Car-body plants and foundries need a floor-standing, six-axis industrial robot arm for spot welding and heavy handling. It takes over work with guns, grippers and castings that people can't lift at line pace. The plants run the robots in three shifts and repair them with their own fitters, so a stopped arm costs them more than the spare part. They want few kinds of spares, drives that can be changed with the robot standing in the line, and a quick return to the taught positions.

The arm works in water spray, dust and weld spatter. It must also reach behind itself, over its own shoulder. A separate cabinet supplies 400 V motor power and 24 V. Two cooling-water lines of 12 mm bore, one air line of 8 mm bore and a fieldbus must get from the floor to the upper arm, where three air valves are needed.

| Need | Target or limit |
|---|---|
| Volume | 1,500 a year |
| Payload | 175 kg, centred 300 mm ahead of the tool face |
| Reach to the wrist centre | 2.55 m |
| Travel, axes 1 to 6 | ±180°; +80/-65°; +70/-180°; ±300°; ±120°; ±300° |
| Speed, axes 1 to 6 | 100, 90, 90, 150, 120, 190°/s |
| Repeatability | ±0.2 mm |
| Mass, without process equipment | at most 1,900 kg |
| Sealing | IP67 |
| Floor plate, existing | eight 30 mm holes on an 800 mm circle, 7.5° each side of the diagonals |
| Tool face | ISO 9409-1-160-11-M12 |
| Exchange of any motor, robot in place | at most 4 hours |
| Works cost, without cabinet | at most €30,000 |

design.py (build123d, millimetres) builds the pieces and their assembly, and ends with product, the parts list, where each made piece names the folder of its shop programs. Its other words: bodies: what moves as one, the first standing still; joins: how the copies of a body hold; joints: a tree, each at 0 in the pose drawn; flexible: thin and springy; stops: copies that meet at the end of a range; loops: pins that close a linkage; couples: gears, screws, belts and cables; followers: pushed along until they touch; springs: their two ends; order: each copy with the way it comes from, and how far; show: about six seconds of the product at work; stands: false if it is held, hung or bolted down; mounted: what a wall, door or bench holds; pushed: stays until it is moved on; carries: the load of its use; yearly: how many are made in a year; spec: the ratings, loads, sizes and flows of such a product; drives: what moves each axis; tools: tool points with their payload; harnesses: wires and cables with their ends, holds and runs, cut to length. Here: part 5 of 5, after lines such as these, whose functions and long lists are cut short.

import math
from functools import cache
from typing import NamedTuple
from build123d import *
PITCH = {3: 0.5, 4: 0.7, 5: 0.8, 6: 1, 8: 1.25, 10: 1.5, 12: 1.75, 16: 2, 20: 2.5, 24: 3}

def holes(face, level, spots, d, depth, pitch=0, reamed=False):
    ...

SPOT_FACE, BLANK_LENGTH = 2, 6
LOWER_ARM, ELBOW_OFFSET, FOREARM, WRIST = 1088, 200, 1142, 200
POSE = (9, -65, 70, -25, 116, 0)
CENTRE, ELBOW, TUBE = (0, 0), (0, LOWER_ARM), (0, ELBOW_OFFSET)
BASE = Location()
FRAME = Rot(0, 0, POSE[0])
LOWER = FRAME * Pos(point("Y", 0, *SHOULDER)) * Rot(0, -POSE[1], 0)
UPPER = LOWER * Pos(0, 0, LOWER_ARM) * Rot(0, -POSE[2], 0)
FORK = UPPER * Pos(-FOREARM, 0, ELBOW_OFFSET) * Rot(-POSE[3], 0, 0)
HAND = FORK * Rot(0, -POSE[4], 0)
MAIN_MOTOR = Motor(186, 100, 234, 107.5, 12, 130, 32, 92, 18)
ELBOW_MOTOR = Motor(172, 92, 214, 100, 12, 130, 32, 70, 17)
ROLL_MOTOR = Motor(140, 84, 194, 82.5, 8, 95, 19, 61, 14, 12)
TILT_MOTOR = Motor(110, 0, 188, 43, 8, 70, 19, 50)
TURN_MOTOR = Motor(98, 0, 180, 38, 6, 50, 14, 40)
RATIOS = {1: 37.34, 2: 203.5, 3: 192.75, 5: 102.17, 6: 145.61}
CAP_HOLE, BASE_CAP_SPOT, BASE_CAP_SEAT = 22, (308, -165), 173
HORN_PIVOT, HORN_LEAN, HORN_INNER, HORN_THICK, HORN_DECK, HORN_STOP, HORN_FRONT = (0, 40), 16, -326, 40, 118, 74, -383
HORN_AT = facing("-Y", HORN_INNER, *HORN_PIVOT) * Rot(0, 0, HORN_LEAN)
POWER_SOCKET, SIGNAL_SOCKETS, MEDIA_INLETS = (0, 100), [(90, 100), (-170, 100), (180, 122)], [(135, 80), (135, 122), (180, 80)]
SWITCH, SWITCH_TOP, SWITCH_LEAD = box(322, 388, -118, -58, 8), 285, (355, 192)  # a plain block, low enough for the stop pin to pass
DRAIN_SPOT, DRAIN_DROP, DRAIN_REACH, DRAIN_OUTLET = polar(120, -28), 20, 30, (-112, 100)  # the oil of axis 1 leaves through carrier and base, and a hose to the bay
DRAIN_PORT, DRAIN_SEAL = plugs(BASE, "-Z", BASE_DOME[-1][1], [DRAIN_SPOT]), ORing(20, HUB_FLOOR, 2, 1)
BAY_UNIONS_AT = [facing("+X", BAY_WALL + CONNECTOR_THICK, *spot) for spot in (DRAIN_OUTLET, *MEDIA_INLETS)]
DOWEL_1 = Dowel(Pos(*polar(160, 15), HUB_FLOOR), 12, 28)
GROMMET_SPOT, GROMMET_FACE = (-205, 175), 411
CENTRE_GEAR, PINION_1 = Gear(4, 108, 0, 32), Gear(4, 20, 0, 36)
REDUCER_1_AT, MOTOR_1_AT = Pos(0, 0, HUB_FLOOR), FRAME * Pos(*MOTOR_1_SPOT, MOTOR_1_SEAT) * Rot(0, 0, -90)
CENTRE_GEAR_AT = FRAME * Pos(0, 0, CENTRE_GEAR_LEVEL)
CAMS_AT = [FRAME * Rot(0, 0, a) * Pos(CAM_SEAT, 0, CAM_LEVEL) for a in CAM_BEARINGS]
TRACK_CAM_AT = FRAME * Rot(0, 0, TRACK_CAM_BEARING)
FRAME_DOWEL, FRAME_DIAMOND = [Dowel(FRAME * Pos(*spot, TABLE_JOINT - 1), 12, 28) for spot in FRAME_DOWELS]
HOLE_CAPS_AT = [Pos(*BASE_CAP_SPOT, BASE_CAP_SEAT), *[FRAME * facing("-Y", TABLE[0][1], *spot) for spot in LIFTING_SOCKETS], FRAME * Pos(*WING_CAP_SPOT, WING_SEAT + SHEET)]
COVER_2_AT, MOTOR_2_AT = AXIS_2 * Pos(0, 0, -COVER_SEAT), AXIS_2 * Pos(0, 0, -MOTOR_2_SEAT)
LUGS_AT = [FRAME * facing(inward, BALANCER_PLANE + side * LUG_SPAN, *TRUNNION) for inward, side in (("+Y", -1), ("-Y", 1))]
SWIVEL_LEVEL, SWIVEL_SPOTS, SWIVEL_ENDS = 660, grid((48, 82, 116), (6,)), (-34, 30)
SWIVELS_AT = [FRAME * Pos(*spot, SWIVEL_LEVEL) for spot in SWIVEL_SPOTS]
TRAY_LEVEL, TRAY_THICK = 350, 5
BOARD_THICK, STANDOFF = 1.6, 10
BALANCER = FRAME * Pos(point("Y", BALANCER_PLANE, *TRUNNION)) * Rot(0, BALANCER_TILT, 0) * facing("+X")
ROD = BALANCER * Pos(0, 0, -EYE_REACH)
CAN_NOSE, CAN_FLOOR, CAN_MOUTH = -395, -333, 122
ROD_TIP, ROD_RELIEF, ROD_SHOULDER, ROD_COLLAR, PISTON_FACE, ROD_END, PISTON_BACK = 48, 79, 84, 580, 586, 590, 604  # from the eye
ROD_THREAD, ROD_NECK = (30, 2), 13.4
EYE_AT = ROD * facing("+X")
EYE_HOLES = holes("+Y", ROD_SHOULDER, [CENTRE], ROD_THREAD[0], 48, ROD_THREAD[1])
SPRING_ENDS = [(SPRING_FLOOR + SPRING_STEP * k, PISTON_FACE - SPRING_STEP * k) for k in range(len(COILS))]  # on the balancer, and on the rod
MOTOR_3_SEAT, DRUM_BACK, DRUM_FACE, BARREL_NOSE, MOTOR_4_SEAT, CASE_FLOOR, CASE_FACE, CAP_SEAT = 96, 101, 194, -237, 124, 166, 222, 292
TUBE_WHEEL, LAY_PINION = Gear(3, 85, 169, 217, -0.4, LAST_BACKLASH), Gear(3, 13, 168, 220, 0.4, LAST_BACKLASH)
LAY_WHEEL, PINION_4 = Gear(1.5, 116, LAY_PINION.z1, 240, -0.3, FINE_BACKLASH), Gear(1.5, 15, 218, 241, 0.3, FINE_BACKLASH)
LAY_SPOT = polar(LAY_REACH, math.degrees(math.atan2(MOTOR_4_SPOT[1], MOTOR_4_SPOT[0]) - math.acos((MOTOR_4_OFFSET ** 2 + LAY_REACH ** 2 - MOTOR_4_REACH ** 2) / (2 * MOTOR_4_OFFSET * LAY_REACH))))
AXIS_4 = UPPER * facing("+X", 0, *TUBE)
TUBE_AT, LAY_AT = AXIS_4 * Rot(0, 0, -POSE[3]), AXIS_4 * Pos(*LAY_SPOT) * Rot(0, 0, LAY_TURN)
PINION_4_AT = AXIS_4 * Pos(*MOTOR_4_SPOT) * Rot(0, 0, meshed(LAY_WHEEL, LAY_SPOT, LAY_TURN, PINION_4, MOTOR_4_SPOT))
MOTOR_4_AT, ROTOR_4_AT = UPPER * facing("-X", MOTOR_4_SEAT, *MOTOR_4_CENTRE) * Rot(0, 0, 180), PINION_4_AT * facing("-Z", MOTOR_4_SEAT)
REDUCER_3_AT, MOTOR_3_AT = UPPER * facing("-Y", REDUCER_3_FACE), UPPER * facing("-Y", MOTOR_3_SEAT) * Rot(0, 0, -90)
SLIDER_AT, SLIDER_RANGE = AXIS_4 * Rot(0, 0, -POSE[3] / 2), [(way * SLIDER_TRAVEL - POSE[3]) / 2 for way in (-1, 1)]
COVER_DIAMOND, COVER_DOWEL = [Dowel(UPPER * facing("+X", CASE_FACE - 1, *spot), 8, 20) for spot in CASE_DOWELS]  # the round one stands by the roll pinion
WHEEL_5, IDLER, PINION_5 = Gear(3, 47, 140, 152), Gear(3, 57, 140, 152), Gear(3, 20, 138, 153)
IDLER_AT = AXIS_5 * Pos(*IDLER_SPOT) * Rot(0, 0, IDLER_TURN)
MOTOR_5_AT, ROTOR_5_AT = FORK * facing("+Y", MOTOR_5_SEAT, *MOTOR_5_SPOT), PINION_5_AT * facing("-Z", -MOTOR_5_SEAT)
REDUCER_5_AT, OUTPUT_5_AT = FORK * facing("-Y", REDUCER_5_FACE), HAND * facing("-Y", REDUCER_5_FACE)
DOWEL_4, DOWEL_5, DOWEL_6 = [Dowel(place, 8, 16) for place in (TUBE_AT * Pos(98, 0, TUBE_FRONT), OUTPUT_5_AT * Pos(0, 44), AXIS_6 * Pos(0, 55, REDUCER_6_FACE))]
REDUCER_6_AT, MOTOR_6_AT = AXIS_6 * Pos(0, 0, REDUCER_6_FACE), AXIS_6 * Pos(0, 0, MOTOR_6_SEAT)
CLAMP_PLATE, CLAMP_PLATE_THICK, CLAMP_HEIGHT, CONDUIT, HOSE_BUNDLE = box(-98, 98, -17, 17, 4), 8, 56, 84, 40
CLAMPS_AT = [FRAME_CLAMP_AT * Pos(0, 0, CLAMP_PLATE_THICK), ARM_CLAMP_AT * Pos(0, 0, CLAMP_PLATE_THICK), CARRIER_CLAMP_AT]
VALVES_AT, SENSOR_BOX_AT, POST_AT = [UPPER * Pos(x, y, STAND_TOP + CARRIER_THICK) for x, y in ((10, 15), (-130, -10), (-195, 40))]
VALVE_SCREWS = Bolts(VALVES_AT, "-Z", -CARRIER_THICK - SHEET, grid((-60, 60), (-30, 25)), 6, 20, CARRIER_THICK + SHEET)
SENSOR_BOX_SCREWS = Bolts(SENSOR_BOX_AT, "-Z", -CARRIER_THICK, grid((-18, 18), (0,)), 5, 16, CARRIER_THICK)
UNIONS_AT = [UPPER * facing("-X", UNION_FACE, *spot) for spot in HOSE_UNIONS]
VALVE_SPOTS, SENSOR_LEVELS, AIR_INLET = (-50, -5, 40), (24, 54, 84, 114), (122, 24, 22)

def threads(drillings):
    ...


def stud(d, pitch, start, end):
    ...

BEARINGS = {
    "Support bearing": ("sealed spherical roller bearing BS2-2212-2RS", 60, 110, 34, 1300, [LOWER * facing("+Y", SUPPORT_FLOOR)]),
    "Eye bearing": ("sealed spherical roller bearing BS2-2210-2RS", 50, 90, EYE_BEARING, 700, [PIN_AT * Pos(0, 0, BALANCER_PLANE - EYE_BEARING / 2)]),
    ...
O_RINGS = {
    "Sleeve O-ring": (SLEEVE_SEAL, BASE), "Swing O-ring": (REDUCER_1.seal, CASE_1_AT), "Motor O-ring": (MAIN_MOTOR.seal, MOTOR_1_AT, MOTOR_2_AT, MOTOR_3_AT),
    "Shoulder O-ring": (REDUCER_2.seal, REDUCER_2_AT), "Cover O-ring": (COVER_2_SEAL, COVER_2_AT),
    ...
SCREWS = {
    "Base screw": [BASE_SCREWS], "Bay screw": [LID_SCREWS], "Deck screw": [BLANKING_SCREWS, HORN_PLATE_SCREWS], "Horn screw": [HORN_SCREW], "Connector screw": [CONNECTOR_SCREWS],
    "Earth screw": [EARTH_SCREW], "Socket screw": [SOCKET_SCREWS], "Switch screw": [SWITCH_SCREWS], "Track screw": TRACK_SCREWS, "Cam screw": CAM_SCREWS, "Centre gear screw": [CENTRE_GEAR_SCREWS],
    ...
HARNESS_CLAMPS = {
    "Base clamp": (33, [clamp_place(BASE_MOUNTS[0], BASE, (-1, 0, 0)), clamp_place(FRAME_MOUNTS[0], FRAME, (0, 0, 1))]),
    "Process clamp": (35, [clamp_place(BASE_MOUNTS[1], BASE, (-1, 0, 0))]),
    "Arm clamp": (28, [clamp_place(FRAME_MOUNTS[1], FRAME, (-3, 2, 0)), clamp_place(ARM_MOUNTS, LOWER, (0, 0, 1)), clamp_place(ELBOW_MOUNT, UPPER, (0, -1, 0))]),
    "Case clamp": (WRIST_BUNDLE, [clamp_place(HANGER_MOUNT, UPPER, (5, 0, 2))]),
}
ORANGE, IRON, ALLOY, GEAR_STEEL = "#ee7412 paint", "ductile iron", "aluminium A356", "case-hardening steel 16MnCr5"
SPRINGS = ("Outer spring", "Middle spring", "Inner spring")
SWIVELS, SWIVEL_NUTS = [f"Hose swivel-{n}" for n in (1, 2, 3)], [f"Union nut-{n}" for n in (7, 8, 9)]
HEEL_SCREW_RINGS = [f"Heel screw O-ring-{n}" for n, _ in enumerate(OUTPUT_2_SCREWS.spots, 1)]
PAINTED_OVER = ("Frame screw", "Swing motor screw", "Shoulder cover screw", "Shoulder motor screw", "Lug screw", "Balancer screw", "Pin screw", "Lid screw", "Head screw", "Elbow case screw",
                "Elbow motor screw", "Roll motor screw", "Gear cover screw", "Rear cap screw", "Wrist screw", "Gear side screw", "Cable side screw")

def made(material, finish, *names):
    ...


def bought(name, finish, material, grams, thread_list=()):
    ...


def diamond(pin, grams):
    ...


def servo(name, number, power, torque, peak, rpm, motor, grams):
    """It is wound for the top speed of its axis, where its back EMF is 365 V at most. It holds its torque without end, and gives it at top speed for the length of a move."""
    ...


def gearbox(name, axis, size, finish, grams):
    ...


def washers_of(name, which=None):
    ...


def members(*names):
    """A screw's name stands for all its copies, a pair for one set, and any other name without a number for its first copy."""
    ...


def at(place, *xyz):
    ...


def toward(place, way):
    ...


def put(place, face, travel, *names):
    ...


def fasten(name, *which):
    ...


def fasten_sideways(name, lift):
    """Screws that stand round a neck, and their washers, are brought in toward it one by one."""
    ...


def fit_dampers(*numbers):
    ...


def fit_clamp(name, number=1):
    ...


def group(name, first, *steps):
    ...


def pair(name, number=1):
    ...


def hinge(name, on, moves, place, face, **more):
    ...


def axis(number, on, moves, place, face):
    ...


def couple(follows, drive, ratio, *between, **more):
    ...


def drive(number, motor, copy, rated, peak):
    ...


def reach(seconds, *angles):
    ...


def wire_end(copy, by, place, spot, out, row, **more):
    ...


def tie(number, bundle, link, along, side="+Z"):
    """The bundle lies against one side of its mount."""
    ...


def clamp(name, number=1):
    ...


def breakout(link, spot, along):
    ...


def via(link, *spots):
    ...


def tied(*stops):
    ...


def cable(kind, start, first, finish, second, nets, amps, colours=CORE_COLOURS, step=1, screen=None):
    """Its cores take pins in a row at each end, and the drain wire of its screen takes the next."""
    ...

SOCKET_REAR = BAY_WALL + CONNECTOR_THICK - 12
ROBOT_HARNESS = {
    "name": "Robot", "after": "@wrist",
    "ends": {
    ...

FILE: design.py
SWITCH_HARNESS = {
    "name": "Position switch", "after": "Signal socket-2",
    "ends": {"switch": wire_end("Position switch-1", "lead", BASE, (SWITCH_LEAD[0], SWITCH[0][1] - 14, SWITCH_LEAD[1]), "-Y", "+X"),
             "socket": wire_end("Signal socket-2", "solder", BASE, (SOCKET_REAR, *SIGNAL_SOCKETS[1]), "-X", "+Y", pitch=2.5)},
    "holds": {"wall": {"by": "Grommet-1", **breakout(BASE, (GROMMET_FACE + 5, *GROMMET_SPOT), "+X")}},
    "runs": [["switch", 120, *via(BASE, (365, -185, 182)), "wall", 230, *via(BASE, (520, -190, 125)), "socket"]],
    "cables": [cable("0.34 cable black", "socket", 1, "switch", 1, ["+24V_ZONE", "0V_ZONE", "ZONE_A", "ZONE_B", "ZONE_TEST"], 0.2)],
}
DRAIN_HOSE = {
    "name": "Oil drain", "after": "@connector plate",
    "ends": {"elbow": wire_end("Drain elbow-1", "fitting", DRAIN_PORT.places()[0], (DRAIN_REACH, 0, DRAIN_DROP), "+X", "+Y"), "outlet": wire_end("Hose union-3", "fitting", BAY_UNIONS_AT[0], (0, 0, -26), "-Z", "+X")},
    "runs": [["elbow", 495, *via(BASE, (300, -66, 100), (440, -68, 85)), "outlet"]],
    "cables": [{"kind": "rubber hose 14x8 black", "d": 14, "from": "elbow", "to": "outlet"}],
}
PROCESS_LINES = {"flow": ("rubber hose 18x12 orange", 18), "return": ("rubber hose 18x12 black", 18), "air": ("PU hose 12x8 black", 12)}
PROCESS_HARNESS = {
    "name": "Process", "after": "Wing gasket-1",
    "ends": {
        **{f"{name} in": wire_end(f"Hose union-{n}", "fitting", place, (0, 0, -26), "-Z", "+X") for n, (name, place) in enumerate(zip(PROCESS_LINES, BAY_UNIONS_AT[1:]), 4)},
        **{f"{name} {side}": wire_end(copy, "fitting", place, (0, 0, z), way, "+X")
           for name, copy, place in zip(PROCESS_LINES, SWIVELS, SWIVELS_AT) for side, z, way in zip(("under", "over"), SWIVEL_ENDS, ("-Z", "+Z"))},
        "bus in": wire_end("Signal socket-3", "solder", BASE, (SOCKET_REAR, *SIGNAL_SOCKETS[2]), "-X", "+Y", pitch=2.5),
        "flow": wire_end("Hose union-1", "fitting", UNIONS_AT[0], (0, 0, 30), "+Z", "+X"), "return": wire_end("Hose union-2", "fitting", UNIONS_AT[1], (0, 0, -26), "-Z", "+X"),
        "air": wire_end("Valve terminal-1", "fitting", VALVES_AT, AIR_INLET, "+Y", "+X"), "bus": wire_end("Sensor box-1", "mould", SENSOR_BOX_AT, (-14, -52, 24), "-Y", "+X"),
    },
    "holds": {**{f"clamp{k}": {"by": copy, **breakout(CLAMPS_AT[k - 1], (0, 0, CLAMP_HEIGHT), "+Y")} for k, copy in enumerate(members("Conduit clamp", "Conduit clamp-2", "Hose clamp"), 1)},
              "tunnel": clamp("Process clamp"), "fan": breakout(BASE, (365, 52, 108), (-8, 0, -1)), "wall": tie(5, 6, FRAME, "+Z"), "crest": breakout(FRAME, (135, -85, 800), (2, -4, 0)),
              "bracket": tie(3, 38, UPPER, (0, -1, -3), "-X"), "carrier": tie(4, 12, UPPER, "+X"),
              **{name: {"tie": "Hose tray-1", **breakout(FRAME, (*spot, TRAY_LEVEL + TRAY_THICK + 18), way)} for name, spot, way in (("tray1", (385, 110), "+Y"), ("tray2", (335, 318), (-3, 5, 0)))}},

    "runs": [
        *[[f"{name} in", length, "tunnel"] for name, length in zip(PROCESS_LINES, (225, 220, 250))], ["bus in", 250, "tunnel"],
        ["tunnel", 48, "fan"], *[["fan", length, *via(BASE, (280, 48, 85), (150, 25 + y, 55), (x + 25, y, 100), (x, y, 200), (x, y, 420)), end]
          for end, length, x, y in (("flow under", 985, 14, 32), ("return under", 985, 34, 16), ("air under", 1005, 38, -6), ("wall", 1020, 28, -16))], ["wall", 175, "crest"],
        *[[f"{name} over", length, "crest"] for name, length in zip(PROCESS_LINES, (182, 165, 155))],
        tied("crest", 705, *via(FRAME, (175, -135, 760), (225, -130, 650), (330, -110, 470), (382, -20, 388)), "tray1"),
        tied("tray1", 230, *via(FRAME, (380, 225, 374)), "tray2"),
        tied("tray2", 620, *via(FRAME, (275, 440, 390), (250, 510, 490), (215, 510, 610), (130, 498, 662)), "clamp1"),
        {"via": ["clamp1", 1700, *via(FRAME, (-150, 520, 660), (-250, 540, 830), (-100, 520, 1000), (200, 440, 1000)), "clamp2"], "cover": "conduit 62"},
        # Braid in place of conduit over the elbow, so that axis 3 keeps its whole range
        {"via": ["clamp2", 1163, *via(UPPER, (-60, 410, -30), (70, 420, 120), (20, 390, 290), (-150, 320, 340)), "clamp3"], "cover": "braid"},
        ["clamp3", 485, *via(UPPER, (-395, 120, 340), (-385, 10, 335), (-290, -70, 320)), "bracket"],
        ["bracket", 780, *via(UPPER, (-335, -120, 80), (-368, -90, -70), (-335, -55, -190), (-220, -15, -260)), "flow"],
        ["bracket", 1170, *via(UPPER, (-315, -130, 80), (-360, -70, -130), (-280, 0, -340), (-120, 30, -415), (0, 40, -375), (5, 40, -290)), "return"],
        ["clamp3", 235, *via(UPPER, (-352, 150, 355), (-335, 98, 372)), "carrier", 445, *via(UPPER, (-100, 92, 372), (40, 100, 375), (120, 88, 408)), "air"],
        ["clamp3", 640, *via(UPPER, (-400, 120, 370), (-400, 10, 415), (-320, -100, 425), (-195, -135, 425)), "bus"],
    ],
    "cables": [{"kind": kind, "d": d, "from": start, "to": end} for name, (kind, d) in PROCESS_LINES.items() for start, end in ((f"{name} in", f"{name} under"), (f"{name} over", name))]
    + [cable("0.34 screened twisted-pair torsion robot cable grey", "bus in", 1, "bus", 1, ["+24V_BUS", "0V_BUS", "BUS_H", "BUS_L"], 0.5, screen="BUS_SCREEN")],
}
VALVE_LEADS = [{"name": f"Valve {k}",
                "ends": {"box": wire_end("Sensor box-1", "mould", SENSOR_BOX_AT, (14, -52, z), "-Y", "+X"), "valve": wire_end("Valve terminal-1", "mould", VALVES_AT, (x, 0, 136), "+Z", "+X")},
                "runs": [["box", 205 + 60 * k, *via(VALVES_AT, (x - 50, -120, z + 40), (x - 10, -50, 195)), "valve"]],
                "cables": [{"kind": "sensor cable yellow", "d": 5, "from": "box", "to": "valve", "amps": 0.1}]} for k, (x, z) in enumerate(zip(VALVE_SPOTS, SENSOR_LEVELS[::-1]), 1)]

product = {
    "name": "Six-axis industrial robot, 175 kg, 2.55 m",
    "yearly": 1500,
    "pieces": {
        **made(IRON, ORANGE, "Base", "Gear housing", "Frame", "Shoulder cover", "Trunnion lug", "Balancer housing", "Balancer cover", "Lower arm", "Arm housing", "Tube shaft",
               "Wrist housing", "Tilting body"),
        **made(IRON, "cast iron", "Piston", "Spring seat"),
        # The gear cover and the rear cap lie on flange sealant.
        **made(ALLOY, ORANGE, "Main motor lid", "Elbow motor lid", "Roll motor lid", "Gear cover", "Rear cap", "Wrist gear cover", "Wrist cable cover"),
        **made(GEAR_STEEL, "steel", "Centre gear", "Swing pinion", "Roll pinion", "Layshaft", "Lay wheel", "Tube wheel", "Tilt pinion", "Idler", "Tilt wheel"),
        **made("alloy steel 42CrMo4", ORANGE, "Support shaft", "Eye pin", "Stop pin", "Horn pin"),
        **made("alloy steel 42CrMo4", "steel", "Guide bar", "Idler stud", "Journal", "Cable tube"),
        **made("steel C45", "steel", "Pin spacer", "Damper bush", "Stop slider", "Idler spacer", "Centre tube"),
        **made("steel C45", "blackened steel", "Tool flange", "Cam block", "Track cam"),
        **made("phosphor bronze", "bronze", "Trunnion bush", "Guide ring", "Rod bush"),
        **made("aluminium 6061-T6", ORANGE, "Hand cap"),
        **made("aluminium 6061-T6", "aluminium", "Hose post"),
        **made("aluminium 6063-T6", "aluminium", "Cam track"),
        **made("mild steel S235", "zinc steel", "Bay lid", "Connector plate", "Valve stand", "Carrier plate", "Side bracket", "Hose bracket", "Clamp plate", "Cheek plate", "Hose tray", "Sync plate",
               "Stop horn", "Swivel bracket", "Strap plate", "Wire carrier"),
        **made("mild steel S235", "black paint", "Horn plate", "Blanking plate"),
        **made("mild steel S235", ORANGE, "Wing lid", "Cable hanger"),
        **made("spring steel", "steel", *SPRINGS),
        **made("acetal (POM)", "black plastic", "Cable sleeve"),
        **made("acetal (POM)", "white plastic", "Conduit guard"),
        **made("rubber NBR", "black rubber", "Damper", "Small damper", "Button cap", "Main motor gasket", "Elbow motor gasket", "Roll motor gasket", "Wrist gasket"),
        **made("foam", "black rubber", "Wing gasket", "Cable cover gasket"),
        **made("FR4", "green", "Measuring board", "Brake board"),
        "Piston rod": {"folder": "piston_rod", "material": "alloy steel 42CrMo4", "finish": "chrome", "threads": stud(*ROD_THREAD, ROD_TIP, ROD_RELIEF)},
        "Rod eye": {"folder": "rod_eye", "material": IRON, "finish": ORANGE, "threads": threads(EYE_HOLES)},
        **servo("Main", 1, "6 kW", 30, 90, 3400, MAIN_MOTOR, 29000), **servo("Elbow", 3, "5 kW", 26, 70, 2900, ELBOW_MOTOR, 24000), **servo("Roll", 4, "3 kW", 21, 52, 1360, ROLL_MOTOR, 15000),
        **servo("Tilt", 5, "2 kW", 6, 15, 4850, TILT_MOTOR, 8000), **servo("Turn", 6, "1.5 kW", 5, 12, 4650, TURN_MOTOR, 6500),
        **gearbox("Swing", 1, "RV-500C", ORANGE, (78000, 72000, 4000)), **gearbox("Shoulder", 2, "RV-700N", ORANGE, (36000, 65000, 1000)), **gearbox("Elbow", 3, "RV-500N", ORANGE, (15000, 41000, 1000)),
        **gearbox("Tilt", 5, "RV-125N", "steel", (4000, 9400, 500)), **gearbox("Turn", 6, "RV-60N", ORANGE, (3200, 5550, 150)),
        **{f"{n} {side}": bought(b[0], "steel", "steel", b[4] / 2) for n, b in BEARINGS.items() for side in ("inner", "outer")},
        **{n: {"bought": f"ISO4762 M{b[0].d}x{b[0].length}", **({"finish": ORANGE} if n in PAINTED_OVER else {})} for n, b in SCREWS.items()},
        **{n: {"bought": f"ORING {seal.bore:g}x{seal.cord}"} for n, (seal, *_) in O_RINGS.items()},
        "Sleeve seal": bought("radial shaft seal 130x160x12 FKM", "black rubber", "rubber FKM", 110),
        "Front seal": bought("radial shaft seal 150x180x13 FKM", "black rubber", "rubber FKM", 130),
        "Rear seal": bought("radial shaft seal 60x80x8 FKM", "black rubber", "rubber FKM", 25),
        "Frame dowel": {"bought": "ISO2338 12x28"}, "Cover dowel": {"bought": "ISO2338 8x20"}, "Mount nut": {"bought": "ISO4032 M6"},
        "Link dowel": diamond(DOWEL_1, 19), "Frame diamond pin": diamond(FRAME_DIAMOND, 19), "Cover diamond pin": diamond(COVER_DIAMOND, 6),
        "Wrist dowel": diamond(DOWEL_4, 4.8), "Centre dowel": {"bought": "ISO2338 5x10"},
        "Pinion bearing": bought("needle roller bearing NK 18/16", "steel", "steel", 24),
        "Rod wiper": bought("metal-cased rod wiper 70x78x5 NBR", "black rubber", "rubber NBR", 14),
        "Grease nipple": bought("grease nipple DIN 71412 A M6", "zinc steel", "steel", 3, stud(6, 1, 0, -5.5)),
        "Drain elbow": bought("banjo hose elbow M16x1.5 with seals", "zinc steel", "steel", 75, stud(16, 1.5, 0, -10)),
        "Swing pinion washer": bought("washer DIN 440 R 14", "steel", "steel", 43), "Tilt pinion washer": bought("washer DIN 440 R 6.6", "steel", "steel", 5.4),
        "Tilt wheel clip": {**bought("circlip DIN 471 22x1.2", "blackened steel", "spring steel", 1.7), "flexible": True},
        "Idler clip": {**bought("circlip DIN 472 52x2", "blackened steel", "spring steel", 8.5), "flexible": True},
        **{n: bought(f"rubber-lined two-screw steel cable clamp {bundle} with stud M6", "zinc steel", "steel", 25 + bundle, stud(6, 1, 0, -8)) for n, (bundle, _) in HARNESS_CLAMPS.items()},
        "Cross pin": bought("slotted spring pin ISO 8752 6x32", "steel", "spring steel", 4.5),
        "Lay shim": bought("shim ring DIN 988 37x47x0.5", "steel", "steel", 2.6),
        "Tube shim": bought("shim ring 120x134x0.5", "steel", "steel", 11),
        "Lay key": bought("parallel key DIN 6885 A 10x8x25", "steel", "steel", 14),
        "Oil plug": bought("screw plug DIN 908 M16x1.5 with seal", ORANGE, "steel", 22, stud(16, 1.5, 0, -10)),
        **{f"{size} blanking plug": bought(f"threaded blanking plug M{d}", ORANGE, "PA6", grams, stud(d, PITCH[d], 0, -BLANK_LENGTH)) for size, d, grams in (("Small", 8, 0.6), ("Large", 12, 1.4))},
        "Hole cap": bought(f"push-in blanking cap {CAP_HOLE}", "black rubber", "rubber NBR", 2.2),
        "Tie mount": bought("cable tie mount with steel stud M6", "black plastic", "PA6", 7, stud(6, 1, 0, -8)),
        "Standoff": bought("hexagon spacer M3 x 10, male and female", "brass", "brass", 2, stud(3, 0.5, 0, -3) + threads(holes("+Z", STANDOFF, [CENTRE], 3, 7, 0.5))),
        "Earth lock washer": bought("serrated lock washer DIN 6798 A 6.4", "zinc steel", "spring steel", 0.4),
        "Lid washer": bought("serrated lock washer DIN 6798 A 5.3", "zinc steel", "spring steel", 0.3),
        "Frame washer": bought("hardened washer ISO 7092 16, 300 HV", ORANGE, "steel", 7.6), "Gear cover washer": {"bought": "ISO7089 M8", "finish": ORANGE},
        "Wing grommet": bought("split cable entry grommet 70 x 48", "black rubber", "rubber NBR", 40),
        "Cap grommet": bought("split cable entry grommet 52 x 54", "black rubber", "rubber NBR", 34),
        "Grommet": bought("push-in cable grommet 14 x 5.6", "black rubber", "rubber NBR", 3),
        "Power socket": bought("modular heavy-duty bulkhead socket 500 V, 12 poles of 40 A and 36 of 10 A", "grey paint", "aluminium", 380),
        "Signal socket": bought("M23 panel socket, 12 poles", "nickel", "brass", 60, stud(20, 1.5, 0, -12)),
        "Position switch": bought("inductive safety position switch 24 V, two heads, range 12 mm", "black plastic", "aluminium", 650),
        "Valve terminal": bought("pneumatic valve terminal 24 V, three stations", "dark grey plastic", "aluminium", 2600, threads(VALVE_SCREWS.tapped())),
        "Sensor box": bought("fieldbus input and output box 24 V, 8 x M12", "grey plastic", "PA6", 380, threads(SENSOR_BOX_SCREWS.tapped())),
        "Conduit clamp": bought("hinged conduit clamp NW 70", "black plastic", "PA6", 210),
        "Hose clamp": bought("hinged conduit clamp NW 70 with hose insert", "black plastic", "PA6", 290),
        "Hose union": bought("self-sealing bulkhead hose coupling M20x1.5", "brass", "brass", 120, stud(20, 1.5, 0, -26)),
        "Hose swivel": bought("straight bulkhead hose swivel M20x1.5, ball bearing, for water and air", "nickel", "brass", 150, stud(20, 1.5, 0, -18)),
        "Union nut": bought("bulkhead nut M20x1.5", "brass", "brass", 20, threads(holes("+Z", 8, [CENTRE], 20, 8, 1.5))),
    },
    "bodies": {
        "base": ["Base-1"],
        "horn": ["Stop horn-1"],
        "frame": members("Frame", "Swing case", "Cam track", "Gear housing", "Stop pin", "Sleeve seal", "Cam block", "Cam block-2", "Frame dowel", "Frame diamond pin", "Main motor", "Main motor-2", "Main motor lid",
                         "Main motor lid-2", "Shoulder case", "Shoulder cover", "Support shaft", "Support bearing inner", "Damper", "Damper-2", "Measuring board", "Brake board", "Wing lid", "Button cap",
                         "Trunnion lug", "Trunnion lug-2", "Trunnion bush", "Trunnion bush-2", "Cheek plate", "Conduit clamp", "Track screw", "Cam screw", "Housing screw", "Frame screw",
                         "Swing motor screw", "Shoulder case screw", "Shoulder cover screw", "Shoulder motor screw", "Damper screw-1", "Damper screw-2", "Lug screw", "Wing screw", "Measuring board screw",
                         "Brake board screw", ("Lid screw", 0), ("Lid screw", 1), ("Clamp plate screw", 0), ("Clamp screw", 0), ("Oil plug", 0), ("Oil plug", 1), ("Standoff",),
                         "Swivel bracket", ("Bracket screw", 2), *SWIVELS, *SWIVEL_NUTS, "Tie mount-5",
                         ("Small blanking plug", 0), ("Large blanking plug", 0), "Hole cap-2", "Hole cap-3", "Hole cap-4",
                         "Base clamp-2", "Arm clamp", "Hose tray", "Tray screw", "Track cam", "Track cam screw", "Damper bush", "Damper bush-2",
                         "Wing gasket", "Wing grommet", "Main motor gasket", "Main motor gasket-2", "Swing O-ring", "Motor O-ring",
                         "Motor O-ring-2", "Shoulder O-ring", "Cover O-ring", *washers_of("Lid screw", 0), *washers_of("Lid screw", 1), *washers_of("Frame screw")),
        "centre gear": members("Swing input", "Centre gear", "Centre gear screw"),
        "rotor 1": members("Main rotor", "Swing pinion", "Swing pinion washer", "Swing pinion screw"),
        "rotor 2": members("Main rotor-2", "Shoulder input"),
        "balancer": members("Balancer housing", "Balancer cover", "Guide ring", "Guide bar", "Spring seat", *SPRINGS, "Balancer screw", "Guide screw", "Rod wiper", ("Grease nipple",), ("Oil plug", 6)),
        "rod": members("Piston rod", "Rod bush", "Piston", "Rod eye", "Eye bearing outer"),
        "lower arm": members("Lower arm", "Shoulder carrier", "Support bearing outer", "Eye bearing inner", "Eye pin", "Pin spacer", "Pin spacer-2", "Conduit guard", "Elbow carrier", "Clamp plate", "Conduit clamp-2",
                             "Heel screw", "Pin screw", "Head screw", "Guard screw", ("Clamp plate screw", 1), ("Clamp screw", 1), ("Oil plug", 2), "Arm clamp-2",
                             "Small heel O-ring", *HEEL_SCREW_RINGS, "Head O-ring", "Link dowel-2", "Link dowel-3", "Sync plate", "Sync screw",
                             ("Small blanking plug", 1), ("Large blanking plug", 1), ("Large blanking plug", 2)),
        "upper arm": members("Arm housing", "Elbow case", "Elbow motor", "Elbow motor lid", "Roll motor", "Roll motor lid", "Lay bearing outer", "Lay bearing outer-2", "Front bearing outer",
                             "Rear bearing outer", "Front seal", "Rear seal", "Cover dowel", "Cover diamond pin", "Gear cover", "Rear cap", "Valve stand", "Carrier plate", "Valve terminal", "Sensor box",
                             "Hose post", "Side bracket", "Hose bracket", "Hose union", "Hose union-2", "Union nut", "Union nut-2", "Hose clamp", "Elbow case screw", "Elbow motor screw",
                             "Cable hanger", "Hanger screw", "Roll motor screw", "Gear cover screw", "Rear cap screw", "Stand screw", "Valve screw", "Sensor box screw", "Post screw",
                             "Strap plate", ("Bracket screw", 0), ("Bracket screw", 1), ("Bracket screw", 3), ("Lid screw", 2),
                             ("Lid screw", 3), ("Clamp screw", 2), ("Oil plug", 3), ("Oil plug", 4), "Arm clamp-3", "Case clamp", "Tie mount-2", "Tie mount-3", "Tie mount-4", "Mount nut",
                             "Small damper", "Small damper-2", "Damper bush-3", "Damper bush-4", "Damper screw-3", "Damper screw-4", "Pinion bearing", "Cap grommet",
                             "Lay shim", "Elbow motor gasket", "Roll motor gasket", "Motor O-ring-3", "Elbow O-ring", "Roll motor O-ring", *washers_of("Lid screw", 2), *washers_of("Lid screw", 3),
                             *washers_of("Gear cover screw")),
        "rotor 3": members("Elbow rotor", "Elbow input"),
        "rotor 4": members("Roll rotor", "Roll pinion", "Cross pin"),
        "layshaft": members("Layshaft", "Lay key", "Lay wheel", "Lay bearing inner", "Lay bearing inner-2"),
        "slider": ["Stop slider-1"],
        "forearm": members("Tube shaft", "Tube wheel", "Cable tube", "Front bearing inner", "Rear bearing inner", "Wrist housing", "Wrist gear cover", "Wrist cable cover", "Tilt motor", "Idler stud", "Idler spacer",
                           "Idler bearing inner", "Tilt case", "Journal", "Journal bearing inner", "Wheel screw", "Wrist screw", "Tilt case screw", "Tilt motor screw", "Idler screw", "Journal screw",
                           "Gear side screw", "Cable side screw", ("Oil plug", 5), "Tie mount", "Tube shim", "Tube O-ring", "Wrist gasket", "Tilt O-ring", "Tilt motor O-ring",
                           "Small damper-3", "Small damper-4", "Damper bush-5", "Damper bush-6", "Damper screw-5", "Damper screw-6", "Wrist dowel", "Cable cover gasket", ("Small blanking plug", 2)),
        "rotor 5": members("Tilt rotor", "Tilt pinion", "Tilt pinion washer", "Tilt pinion screw"),
        "idler": members("Idler", "Idler bearing outer", "Idler clip"),
        "tilt wheel": members("Tilt wheel", "Tilt input", "Tilt wheel clip"),
        "hand": members("Tilting body", "Tilt carrier", "Journal bearing outer", "Hand cap", "Turn motor", "Turn case", "Tilt carrier screw", "Turn case screw", "Turn motor screw", "Hand cap screw",
                        "Hand O-ring", "Turn O-ring", "Turn motor O-ring", "Hand cap O-ring", "Wire carrier", "Wire carrier screw", "Wrist dowel-2"),
        "rotor 6": members("Turn rotor", "Turn input"),
        "flange": members("Tool flange", "Turn carrier", "Flange screw", "Wrist dowel-3"),
    },
    # Pinions and inputs are shrunk on warm, and the large bearing rings are also set with retaining compound
    "joins": [[*members(a, b), "press"] for a, b in (
        ("Grommet", "Base"), ("Wing grommet", "Frame"), ("Stop pin", "Gear housing"), ("Centre dowel", "Base"), ("Cable sleeve", "Centre tube"),
        ("Hole cap", "Base"), ("Hole cap-2", "Frame"), ("Hole cap-3", "Frame"), ("Hole cap-4", "Wing lid"),
        ("Sleeve seal", "Gear housing"), ("Frame dowel", "Gear housing"), ("Frame diamond pin", "Gear housing"), ("Swing pinion", "Main rotor"), ("Shoulder input", "Main rotor-2"),
        ("Support shaft", "Frame"), ("Support bearing outer", "Lower arm"), ("Trunnion bush", "Trunnion lug"), ("Trunnion bush-2", "Trunnion lug-2"),
        ("Guide bar", "Balancer cover"), ("Rod bush", "Piston rod"), ("Piston", "Piston rod"), ("Eye bearing outer", "Rod eye"), ("Elbow input", "Elbow rotor"),
        ("Roll pinion", "Roll rotor"), ("Cross pin", "Roll pinion"), ("Lay wheel", "Layshaft"), ("Lay bearing inner", "Layshaft"), ("Lay bearing inner-2", "Layshaft"),
        ("Front bearing outer", "Arm housing"), ("Rear bearing outer", "Arm housing"), ("Front seal", "Arm housing"), ("Rear seal", "Gear cover"), ("Cover dowel", "Arm housing"),
        ("Cover diamond pin", "Arm housing"), ("Cable tube", "Tube wheel"), ("Tilt pinion", "Tilt rotor"), ("Idler bearing outer", "Idler"),
        ("Idler bearing inner", "Idler stud"), ("Journal bearing outer", "Tilting body"), ("Turn input", "Turn rotor"), ("Lay bearing outer", "Arm housing"), ("Lay bearing outer-2", "Gear cover"),
        ("Pinion bearing", "Gear cover"), ("Rod wiper", "Guide ring"), ("Link dowel", "Base"), ("Link dowel-2", "Shoulder carrier"), ("Link dowel-3", "Lower arm"), ("Wrist dowel", "Wrist housing"),
        ("Wrist dowel-2", "Tilting body"), ("Wrist dowel-3", "Tool flange"))]
    + [["Button cap-1", "Wing lid-1", "glue"], ["Cap grommet-1", "Rear cap-1", "glue"], ["Tilt wheel-1", "Tilt input-1", "glue"]],
    # The ranges are the controller's, and the stops of axes 1 to 5 lie just beyond them. It keeps the upper arm off the balancer when axes 2 and 3 both lean back.
    "joints": [
        axis(1, "base", "frame", REDUCER_1_AT * Pos(0, 0, 80), "+Z"),
        axis(2, "frame", "lower arm", LOWER, "-Y"),
        axis(3, "lower arm", "upper arm", UPPER * Pos(0, 200, 0), "-Y"),
        axis(4, "upper arm", "forearm", AXIS_4, "-Z"),
        axis(5, "forearm", "hand", FORK, "-Y"),
        axis(6, "hand", "flange", REDUCER_6_AT, "-Z"),
        hinge("horn", "base", "horn", HORN_AT, "-Z", range=[0, 2 * HORN_LEAN]),
        hinge("slider", "upper arm", "slider", SLIDER_AT * Pos(0, 0, CASE_FLOOR), "-Z", range=SLIDER_RANGE),
        hinge("centre gear", "frame", "centre gear", CENTRE_GEAR_AT, "+Z"),
        hinge("motor 1", "frame", "rotor 1", MOTOR_1_AT, "+Z"),
        hinge("motor 2", "frame", "rotor 2", MOTOR_2_AT, "+Z"),
        hinge("motor 3", "upper arm", "rotor 3", MOTOR_3_AT, "+Z"),
        hinge("layshaft", "upper arm", "layshaft", LAY_AT * Pos(0, 0, 200), "-Z"),
        hinge("motor 4", "upper arm", "rotor 4", MOTOR_4_AT, "+Z"),
        hinge("tilt wheel", "forearm", "tilt wheel", REDUCER_5_AT, "+Z"),
        hinge("idler", "forearm", "idler", IDLER_AT * Pos(0, 0, 144), "+Z"),
        hinge("motor 5", "forearm", "rotor 5", MOTOR_5_AT, "-Z"),
        hinge("motor 6", "hand", "rotor 6", MOTOR_6_AT, "-Z"),
        hinge("trunnion", "frame", "balancer", BALANCER, "+X"),
        {"name": "stroke", "type": "slide", "on": "balancer", "moves": "rod", "at": at(BALANCER, 0, 0, CAN_NOSE), "axis": toward(BALANCER, "-Z")},
    ],
    "stops": [{"joint": "horn", "at": angle, "between": ["Stop horn-1", "Base-1"]} for angle in (0, 2 * HORN_LEAN)]
    + [{"joint": "slider", "at": angle, "between": ["Stop slider-1", "Arm housing-1"]} for angle in SLIDER_RANGE],
    "loops": [{"between": ["rod", "lower arm"], "at": list(ROD.position), "axis": toward(FRAME, "+Y")}],
    "couples": [
        couple("centre gear", "axis 1", -RATIOS[1], "Swing input", "Swing carrier", unit=True),
        couple("motor 1", "centre gear", -CENTRE_GEAR.teeth / PINION_1.teeth, "Swing pinion", "Centre gear"),
        couple("motor 2", "axis 2", RATIOS[2], "Shoulder input", "Shoulder carrier", unit=True),
        couple("motor 3", "axis 3", -RATIOS[3], "Elbow input", "Elbow carrier", unit=True),
        couple("layshaft", "axis 4", -TUBE_WHEEL.teeth / LAY_PINION.teeth, "Layshaft", "Tube wheel"),
        couple("motor 4", "layshaft", -LAY_WHEEL.teeth / PINION_4.teeth, "Roll pinion", "Lay wheel"),
        couple("tilt wheel", "axis 5", RATIOS[5], "Tilt input", "Tilt carrier", unit=True),
        couple("idler", "tilt wheel", -WHEEL_5.teeth / IDLER.teeth, "Idler", "Tilt wheel"),
        couple("motor 5", "idler", -IDLER.teeth / PINION_5.teeth, "Tilt pinion", "Idler"),
        couple("motor 6", "axis 6", RATIOS[6], "Turn input", "Turn carrier", unit=True),
    ],
    "followers": [{"joint": "horn", "between": ["Stop horn-1", "Stop pin-1"], "pushed": True}, {"joint": "slider", "between": ["Stop slider-1", "Tube wheel-1"], "pushed": True}],
    "springs": [{"copy": c, "from": ["balancer", at(BALANCER, 0, 0, foot)], "to": ["rod", at(ROD, 0, 0, top)]} for c, (foot, top) in zip(members(*SPRINGS), SPRING_ENDS)],
    # Rated torques are those of the motors through their gearing, less its losses. With 175 kg 300 ahead of the flange, the balancer leaves axis 2 at most 5100 Nm to hold.
    "drives": [drive(1, "Main", 1, 4700, 12000), drive(2, "Main", 2, 5200, 15000), drive(3, "Elbow", 1, 4200, 11000),
               drive(4, "Roll", 1, 1020, 2400), drive(5, "Tilt", 1, 1100, 1960), drive(6, "Turn", 1, 590, 1020)],
    "tools": [{"on": "Tool flange-1", "at": at(HAND, -WRIST, 0, 0), "payload_kg": 175}],
    "carries": [{"on": ["Tool flange-1"], "newtons": 1717}],
    "harnesses": [ROBOT_HARNESS, SWITCH_HARNESS, DRAIN_HOSE, PROCESS_HARNESS, *VALVE_LEADS],
    "order": [
        {"put": ["Base-1"]}, fit_clamp("Base clamp"), fit_clamp("Process clamp"), put(BASE, "-Z", 15, "Drain elbow"), put(BASE, "+Z", 30, "Drain O-ring", "Link dowel"),
        put(BASE, "-X", 30, "Grommet"), put(BASE, "+Z", 220, "Earth lock washer"), *fasten("Earth screw"),
        put(BASE, "+Z", 140, "Stop horn"), put(BASE, "-Y", 80, "Horn pin"), *fasten("Horn screw"),
        put(HORN_AT, (-0.07, 1, 0), 240, "Horn plate"), put(BASE, "+Z", 30, "Blanking plate"), *fasten("Deck screw"),
        put(BASE, "+Z", 20, "Centre dowel"), put(BASE, "+Z", 60, "Centre tube", "Position switch"), *fasten("Switch screw"), put(BASE, "+Z", 250, "Sleeve O-ring"),
        group("swing gearbox", ("Swing carrier", "Swing case", "Swing input"), put(BASE, "-Z", 120, "Cam track"), *fasten("Track screw"), put(TRACK_CAM_AT, "+X", 20, "Track cam"), *fasten("Track cam screw"),
              put(BASE, "+Z", 50, "Swing O-ring")),
        put(BASE, "+Z", 300, "@swing gearbox"), *fasten("Base screw"),  # from below, with the base on trestles
        put(BASE, "+Z", 120, "Centre gear"), *fasten("Centre gear screw"),
        group("gear housing", ("Gear housing",), put(BASE, "-Z", 100, "Stop pin")),
        put(BASE, "+Z", 160, "@gear housing"), *fasten("Housing screw"), put(BASE, "+Z", 40, "Sleeve seal", "Frame dowel", "Frame diamond pin"), put(BASE, "+Z", 300, "Cable sleeve"), *fasten("Oil plug", 0),
        put(BASE, "+Z", 100, "Frame"), *fasten_sideways("Frame screw", 95),
        *fit_dampers(1, 2), fit_clamp("Base clamp", 2), *fasten("Tie mount", 4), fit_clamp("Arm clamp"), put(FRAME, "-Y", 30, "Wing grommet"),
        group("swivels", ("Swivel bracket",), put(BASE, "+Z", 45, *SWIVELS), put(BASE, "-Z", 45, *SWIVEL_NUTS)), put(FRAME, "+Y", 30, "@swivels"), put(FRAME, "+Y", 90, ("Bracket screw", 2)),
        put(CAMS_AT[0], "+X", 60, "Cam block"), put(CAMS_AT[1], "+X", 40, "Cam block-2"), *fasten("Cam screw"),
        group("connector plate", ("Connector plate",), *[put(BASE, face, 40, *[f"{name}-{n}" for n in range(3, 7)]) for face, name in (("+X", "Hose union"), ("-X", "Union nut"))]),
        put(BASE, "+X", 200, "@connector plate"), *fasten("Connector screw"), put(BASE, "+X", 120, "Power socket", "Signal socket", "Signal socket-2", "Signal socket-3"), *fasten("Socket screw"),
        group("swing motor", ("Main motor", "Main rotor"), put(MOTOR_1_AT, "-Z", 120, "Motor O-ring", "Swing pinion"), put(MOTOR_1_AT, "-Z", 25, "Swing pinion washer"), *fasten("Swing pinion screw")),
        put(BASE, "+Z", 130, "@swing motor"), *fasten("Swing motor screw"),
        *fasten("Standoff", 0), put(BASE, "+Z", 80, "Measuring board"), *fasten("Measuring board screw"),
        group("plunger", ("Piston rod",), put(ROD, "-Z", 560, "Piston"), put(ROD, "+Z", 50, "Rod bush")),
        group("balancer end", ("Balancer cover",), put(BALANCER, "+Z", 320, "Guide bar")),
        group("eye", ("Rod eye",), put(EYE_AT, "+Z", 50, *pair("Eye bearing"))),
        # A press holds the springs while eye and cover go on. Two jack screws in the cover then set the length, until the lugs are on and plugs take their place.
        group("balancer", ("Balancer housing",), put(BALANCER, "-Z", 70, "Guide ring"), *fasten("Guide screw"), put(BALANCER, "-Z", 15, "Rod wiper"), *fasten("Grease nipple", 2),
              put(BALANCER, "+Z", 480, "Spring seat"), put(BALANCER, "+Z", 480, *SPRINGS), put(BALANCER, "+Z", 680, "@plunger"),
              put(BALANCER, "-Z", 50, "@eye"), put(BALANCER, "+Z", 290, "@balancer end"), *fasten("Balancer screw"), put(FRAME, "-Y", 30, "Pin spacer"), put(FRAME, "+Y", 30, "Pin spacer-2")),
        group("lower arm", ("Lower arm",), put(LOWER, "+Y", 50, *pair("Support bearing")), fit_clamp("Arm clamp", 2), *fasten("Oil plug", 2),
              put(LOWER, "-Y", 30, "Link dowel-3"), put(LOWER, "+Y", 20, "Sync plate"), *fasten("Sync screw"),
              put(LOWER, "+X", 400, "@balancer"), put(LOWER, "+Y", 240, "Eye pin"), *fasten("Pin screw")),
        put(BASE, "+Z", 700, "@lower arm"), put(LOWER, "-Y", 200, *HEEL_SCREW_RINGS),
        group("shoulder gearbox", ("Shoulder case", "Shoulder carrier"), put(FRAME, "+Y", 110, "Shoulder O-ring", "Small heel O-ring", "Link dowel-2")),
        put(FRAME, "-Y", 260, "@shoulder gearbox"), *fasten("Shoulder case screw"), *fasten("Heel screw"), put(FRAME, "+Y", 160, "Support shaft"),
        group("left lug", ("Trunnion lug",), put(LUGS_AT[0], "+Z", 50, "Trunnion bush")), put(FRAME, "-Y", 60, "@left lug"),
        group("right lug", ("Trunnion lug-2",), put(LUGS_AT[1], "+Z", 50, "Trunnion bush-2")), put(FRAME, "+Y", 60, "@right lug"), *fasten("Lug screw"),
        *fasten("Oil plug", 6), *fasten("Grease nipple", 0, 1),
        group("shoulder cover", ("Shoulder cover",), put(FRAME, "+Y", 20, "Cover O-ring")), put(FRAME, "-Y", 60, "@shoulder cover"), *fasten("Shoulder cover screw"), *fasten("Oil plug", 1),
        group("shoulder motor", ("Main motor-2", "Main rotor-2"), put(MOTOR_2_AT, "-Z", 200, "Motor O-ring-2", "Shoulder input")), put(FRAME, "-Y", 220, "@shoulder motor"), *fasten("Shoulder motor screw"),
        group("layshaft", ("Layshaft",), put(LAY_AT, "+X", 20, "Lay key"), put(LAY_AT, "+Z", 50, "Lay wheel"), put(LAY_AT, "-Z", 25, "Lay bearing inner"), put(LAY_AT, "+Z", 25, "Lay bearing inner-2")),
        group("roll motor", ("Roll motor", "Roll rotor"), put(UPPER, "+X", 110, "Roll motor O-ring", "Roll pinion"), put(PINION_4_AT, "+X", 40, "Cross pin")),
        group("elbow motor", ("Elbow motor", "Elbow rotor"), put(UPPER, "+Y", 160, "Motor O-ring-3", "Elbow input")),
        group("elbow gearbox", ("Elbow case", "Elbow carrier"), put(UPPER, "-Y", 60, "Elbow O-ring"), put(UPPER, "+Y", 10, "Head O-ring")),
        # The lay wheel and the front cone overlap the tube wheel's rim, so the two go into the housing in mesh.
        group("roll gears", ("Tube wheel",), put(UPPER, "+X", 60, "Cable tube"), put(UPPER, "-X", 15, "Tube O-ring"), put(AXIS_4, LAY_SPOT, 100, "@layshaft")),
        # The cups of the lay bearings are pressed into the bare cover and housing; the cones then enter them without force.
        group("gear cover", ("Gear cover",), put(UPPER, "-X", 50, "Pinion bearing", "Lay shim"), put(UPPER, "-X", 50, "Lay bearing outer-2")),
        group("upper arm", ("Arm housing",), *fasten("Oil plug", 3, 4), fit_clamp("Arm clamp", 3), *fasten("Tie mount", 1), *fit_dampers(3, 4), put(UPPER, "+X", 80, "Lay bearing outer"), put(UPPER, "+X", 80, "Stop slider"),
              put(UPPER, "-X", 60, *pair("Front bearing")), put(UPPER, "-X", 30, "Front seal"), put(UPPER, "-X", 430, "Tube shaft"),
              put(UPPER, "+X", 100, *pair("Rear bearing")), put(UPPER, "+X", 100, "Tube shim"), put(UPPER, "+X", 100, "@roll gears"), *fasten("Wheel screw"), put(UPPER, "+X", 25, "Cover dowel", "Cover diamond pin"),
              put(UPPER, "+X", 90, "@gear cover"), put(UPPER, "+X", 40, *washers_of("Gear cover screw")), *fasten("Gear cover screw"), put(UPPER, "+X", 30, "Rear seal"),
              put(UPPER, "+Y", 90, "@elbow gearbox"), *fasten("Elbow case screw"), put(UPPER, "-Y", 400, "@elbow motor"), put(UPPER, "-Y", 420, "Elbow motor screw"),
              put(UPPER, "-X", 110, "@roll motor"), put(UPPER, "-X", 260, "Roll motor screw"), put(UPPER, "-Z", 30, "Cable hanger"), *fasten("Hanger screw"), fit_clamp("Case clamp")),
        put(UPPER, "-Y", 200, "@upper arm"), *fasten("Head screw"), put(LOWER, "+Y", 20, "Conduit guard"), *fasten("Guard screw"),
        group("turn motor", ("Turn motor", "Turn rotor"), put(HAND, "-X", 70, "Turn motor O-ring", "Turn input")),
        group("turn gearbox", ("Turn case", "Turn carrier"), put(HAND, "+X", 15, "Turn O-ring")),
        group("hand cap", ("Hand cap",), put(HAND, "-X", 15, "Hand cap O-ring")), group("flange", ("Tool flange",), put(HAND, "+X", 20, "Wrist dowel-3")),
        group("hand", ("Tilting body",), put(HAND, "+X", 290, "@turn motor"), *fasten("Turn motor screw"), put(HAND, "+X", 20, "@hand cap"), *fasten("Hand cap screw"),
              put(HAND, "-X", 70, "@turn gearbox"), *fasten("Turn case screw"), put(HAND, "-X", 20, "@flange"), *fasten("Flange screw"), put(HAND, "+Y", 20, *pair("Journal bearing")),
              put(HAND, "-Y", 20, "Wrist dowel-2")),
        group("tilt motor", ("Tilt motor", "Tilt rotor"), put(FORK, "-Y", 70, "Tilt motor O-ring", "Tilt pinion"), put(FORK, "-Y", 15, "Tilt pinion washer"), *fasten("Tilt pinion screw")),
        group("tilt gearbox", ("Tilt case", "Tilt carrier", "Tilt input"), put(FORK, "+Y", 40, "Tilt O-ring", "Hand O-ring")),
        group("idler", ("Idler",), put(FORK, "+Y", 30, *pair("Idler bearing")), put(FORK, "+Y", 15, "Idler clip"), put(FORK, "-Y", 55, "Idler stud"), put(FORK, "+Y", 35, "Idler spacer")),

        group("wrist", ("Wrist housing",), *fit_dampers(5, 6), put(FORK, "+X", 20, "Wrist dowel"),
              put(HAND, "-X", 280, "@hand"), put(FORK, "-Y", 90, "@tilt gearbox"), *fasten("Tilt case screw"), *fasten("Tilt carrier screw"),
              put(FORK, "+Y", 60, "Journal"), *fasten("Journal screw"), put(FORK, "+Y", 280, "@tilt motor"), *fasten("Tilt motor screw"),
              put(FORK, "-Y", 30, "Tilt wheel"), put(FORK, "-Y", 10, "Tilt wheel clip"),
              put(FORK, "-Y", 60, "@idler"), *fasten("Idler screw"), put(FORK, "-Y", 40, "Wrist gasket"), put(FORK, "-Y", 40, "Wrist gear cover"), *fasten("Gear side screw"),
              *fasten("Oil plug", 5), *fasten("Tie mount", 0)),
        put(UPPER, "+X", 20, "Cap grommet"), put(UPPER, "-X", 40, "@wrist"), *fasten_sideways("Wrist screw", 45),
        group("valves", ("Valve stand",), put(UPPER, "+Z", 20, "Carrier plate"), put(UPPER, "+Z", 20, "Valve terminal", "Sensor box", "Hose post"), *fasten("Valve screw"), *fasten("Sensor box screw"),
              *fasten("Post screw"), put(UPPER, "-Z", 20, "Hose clamp"), *fasten("Clamp screw", 2)),
        put(UPPER, "+Z", 120, "@valves"), *fasten("Stand screw"), put(UPPER, "-Y", 30, "Side bracket", "Hose bracket"), put(UPPER, "+Y", 30, "Strap plate"),
        *fasten("Bracket screw", 0, 1, 3), *fasten("Tie mount", 2, 3),
        put(UPPER, "-X", 40, "Hose union", "Hose union-2"), put(UPPER, "+X", 40, "Union nut", "Union nut-2"), put(UPPER, "-Z", 15, "Mount nut"),
        put(FRAME, "+X", 40, "Hose tray"), *fasten("Tray screw"),
        put(FRAME, "+Y", 20, "Cheek plate", "Clamp plate"), *fasten("Clamp plate screw"), put(FRAME, "+Y", 20, "Conduit clamp", "Conduit clamp-2"), *fasten("Clamp screw", 0, 1),
        group("brake unit", ("Wing lid",), *fasten("Standoff", 1), put(BASE, "-Z", 20, "Brake board"), *fasten("Brake board screw"), put(BASE, "+Z", 20, "Button cap")),
        put(BASE, "+Z", 20, "Wing gasket"), {"put": ["@brake unit"], "path": [[0, 0, 36], list(Vector(toward(FRAME, "-X")) * 300)]}, *fasten("Wing screw"),
        *[put(place, face, 30, f"{size} motor {piece}-{copy}") for size, copy, place, face in (("Main", 1, BASE, "+Z"), ("Main", 2, FRAME, "-Y"), ("Elbow", 1, UPPER, "-Z"), ("Roll", 1, UPPER, "-X"))
          for piece in ("gasket", "lid")],
        *[put(b.link, b.face, 10, *washers_of("Lid screw", k)) for k, b in enumerate(SCREWS["Lid screw"])], *fasten("Lid screw"),
        put(FORK, "+Y", 60, "Wire carrier"), put(FORK, "+Y", 60, "Wire carrier screw"),
        put(FORK, "+Y", 50, "Cable cover gasket"), put(FORK, "+Y", 50, "Wrist cable cover"), *fasten("Cable side screw"), put(UPPER, "+X", 90, "Rear cap"), *fasten("Rear cap screw"),
        put(BASE, "+Z", 30, "Bay lid"), *fasten("Bay screw"),
        *fasten("Small blanking plug"), *fasten("Large blanking plug"), *[put(place, "+Z", 10, f"Hole cap-{n}") for n, place in enumerate(HOLE_CAPS_AT, 1)],
    ],
    "show": [reach(1.4, 0, 0, 0, 0, 30, 0), reach(1.2, 55, 40, 10, 0, 40, 90), reach(0.8, 55, 10, -15, 0, 95, 90), reach(1.6, -60, 25, -20, 90, -45, -120), reach(1.8, *POSE)],
    "stands": False,
    "mounted": ["Base-1"],
    # without the process package, cables, oil and grease
    "spec": {"grams": 1860000, "volts": 400, "mates": [["Tool flange-1", "PCD 160"], ["Base-1", "PCD 800"]]},
}
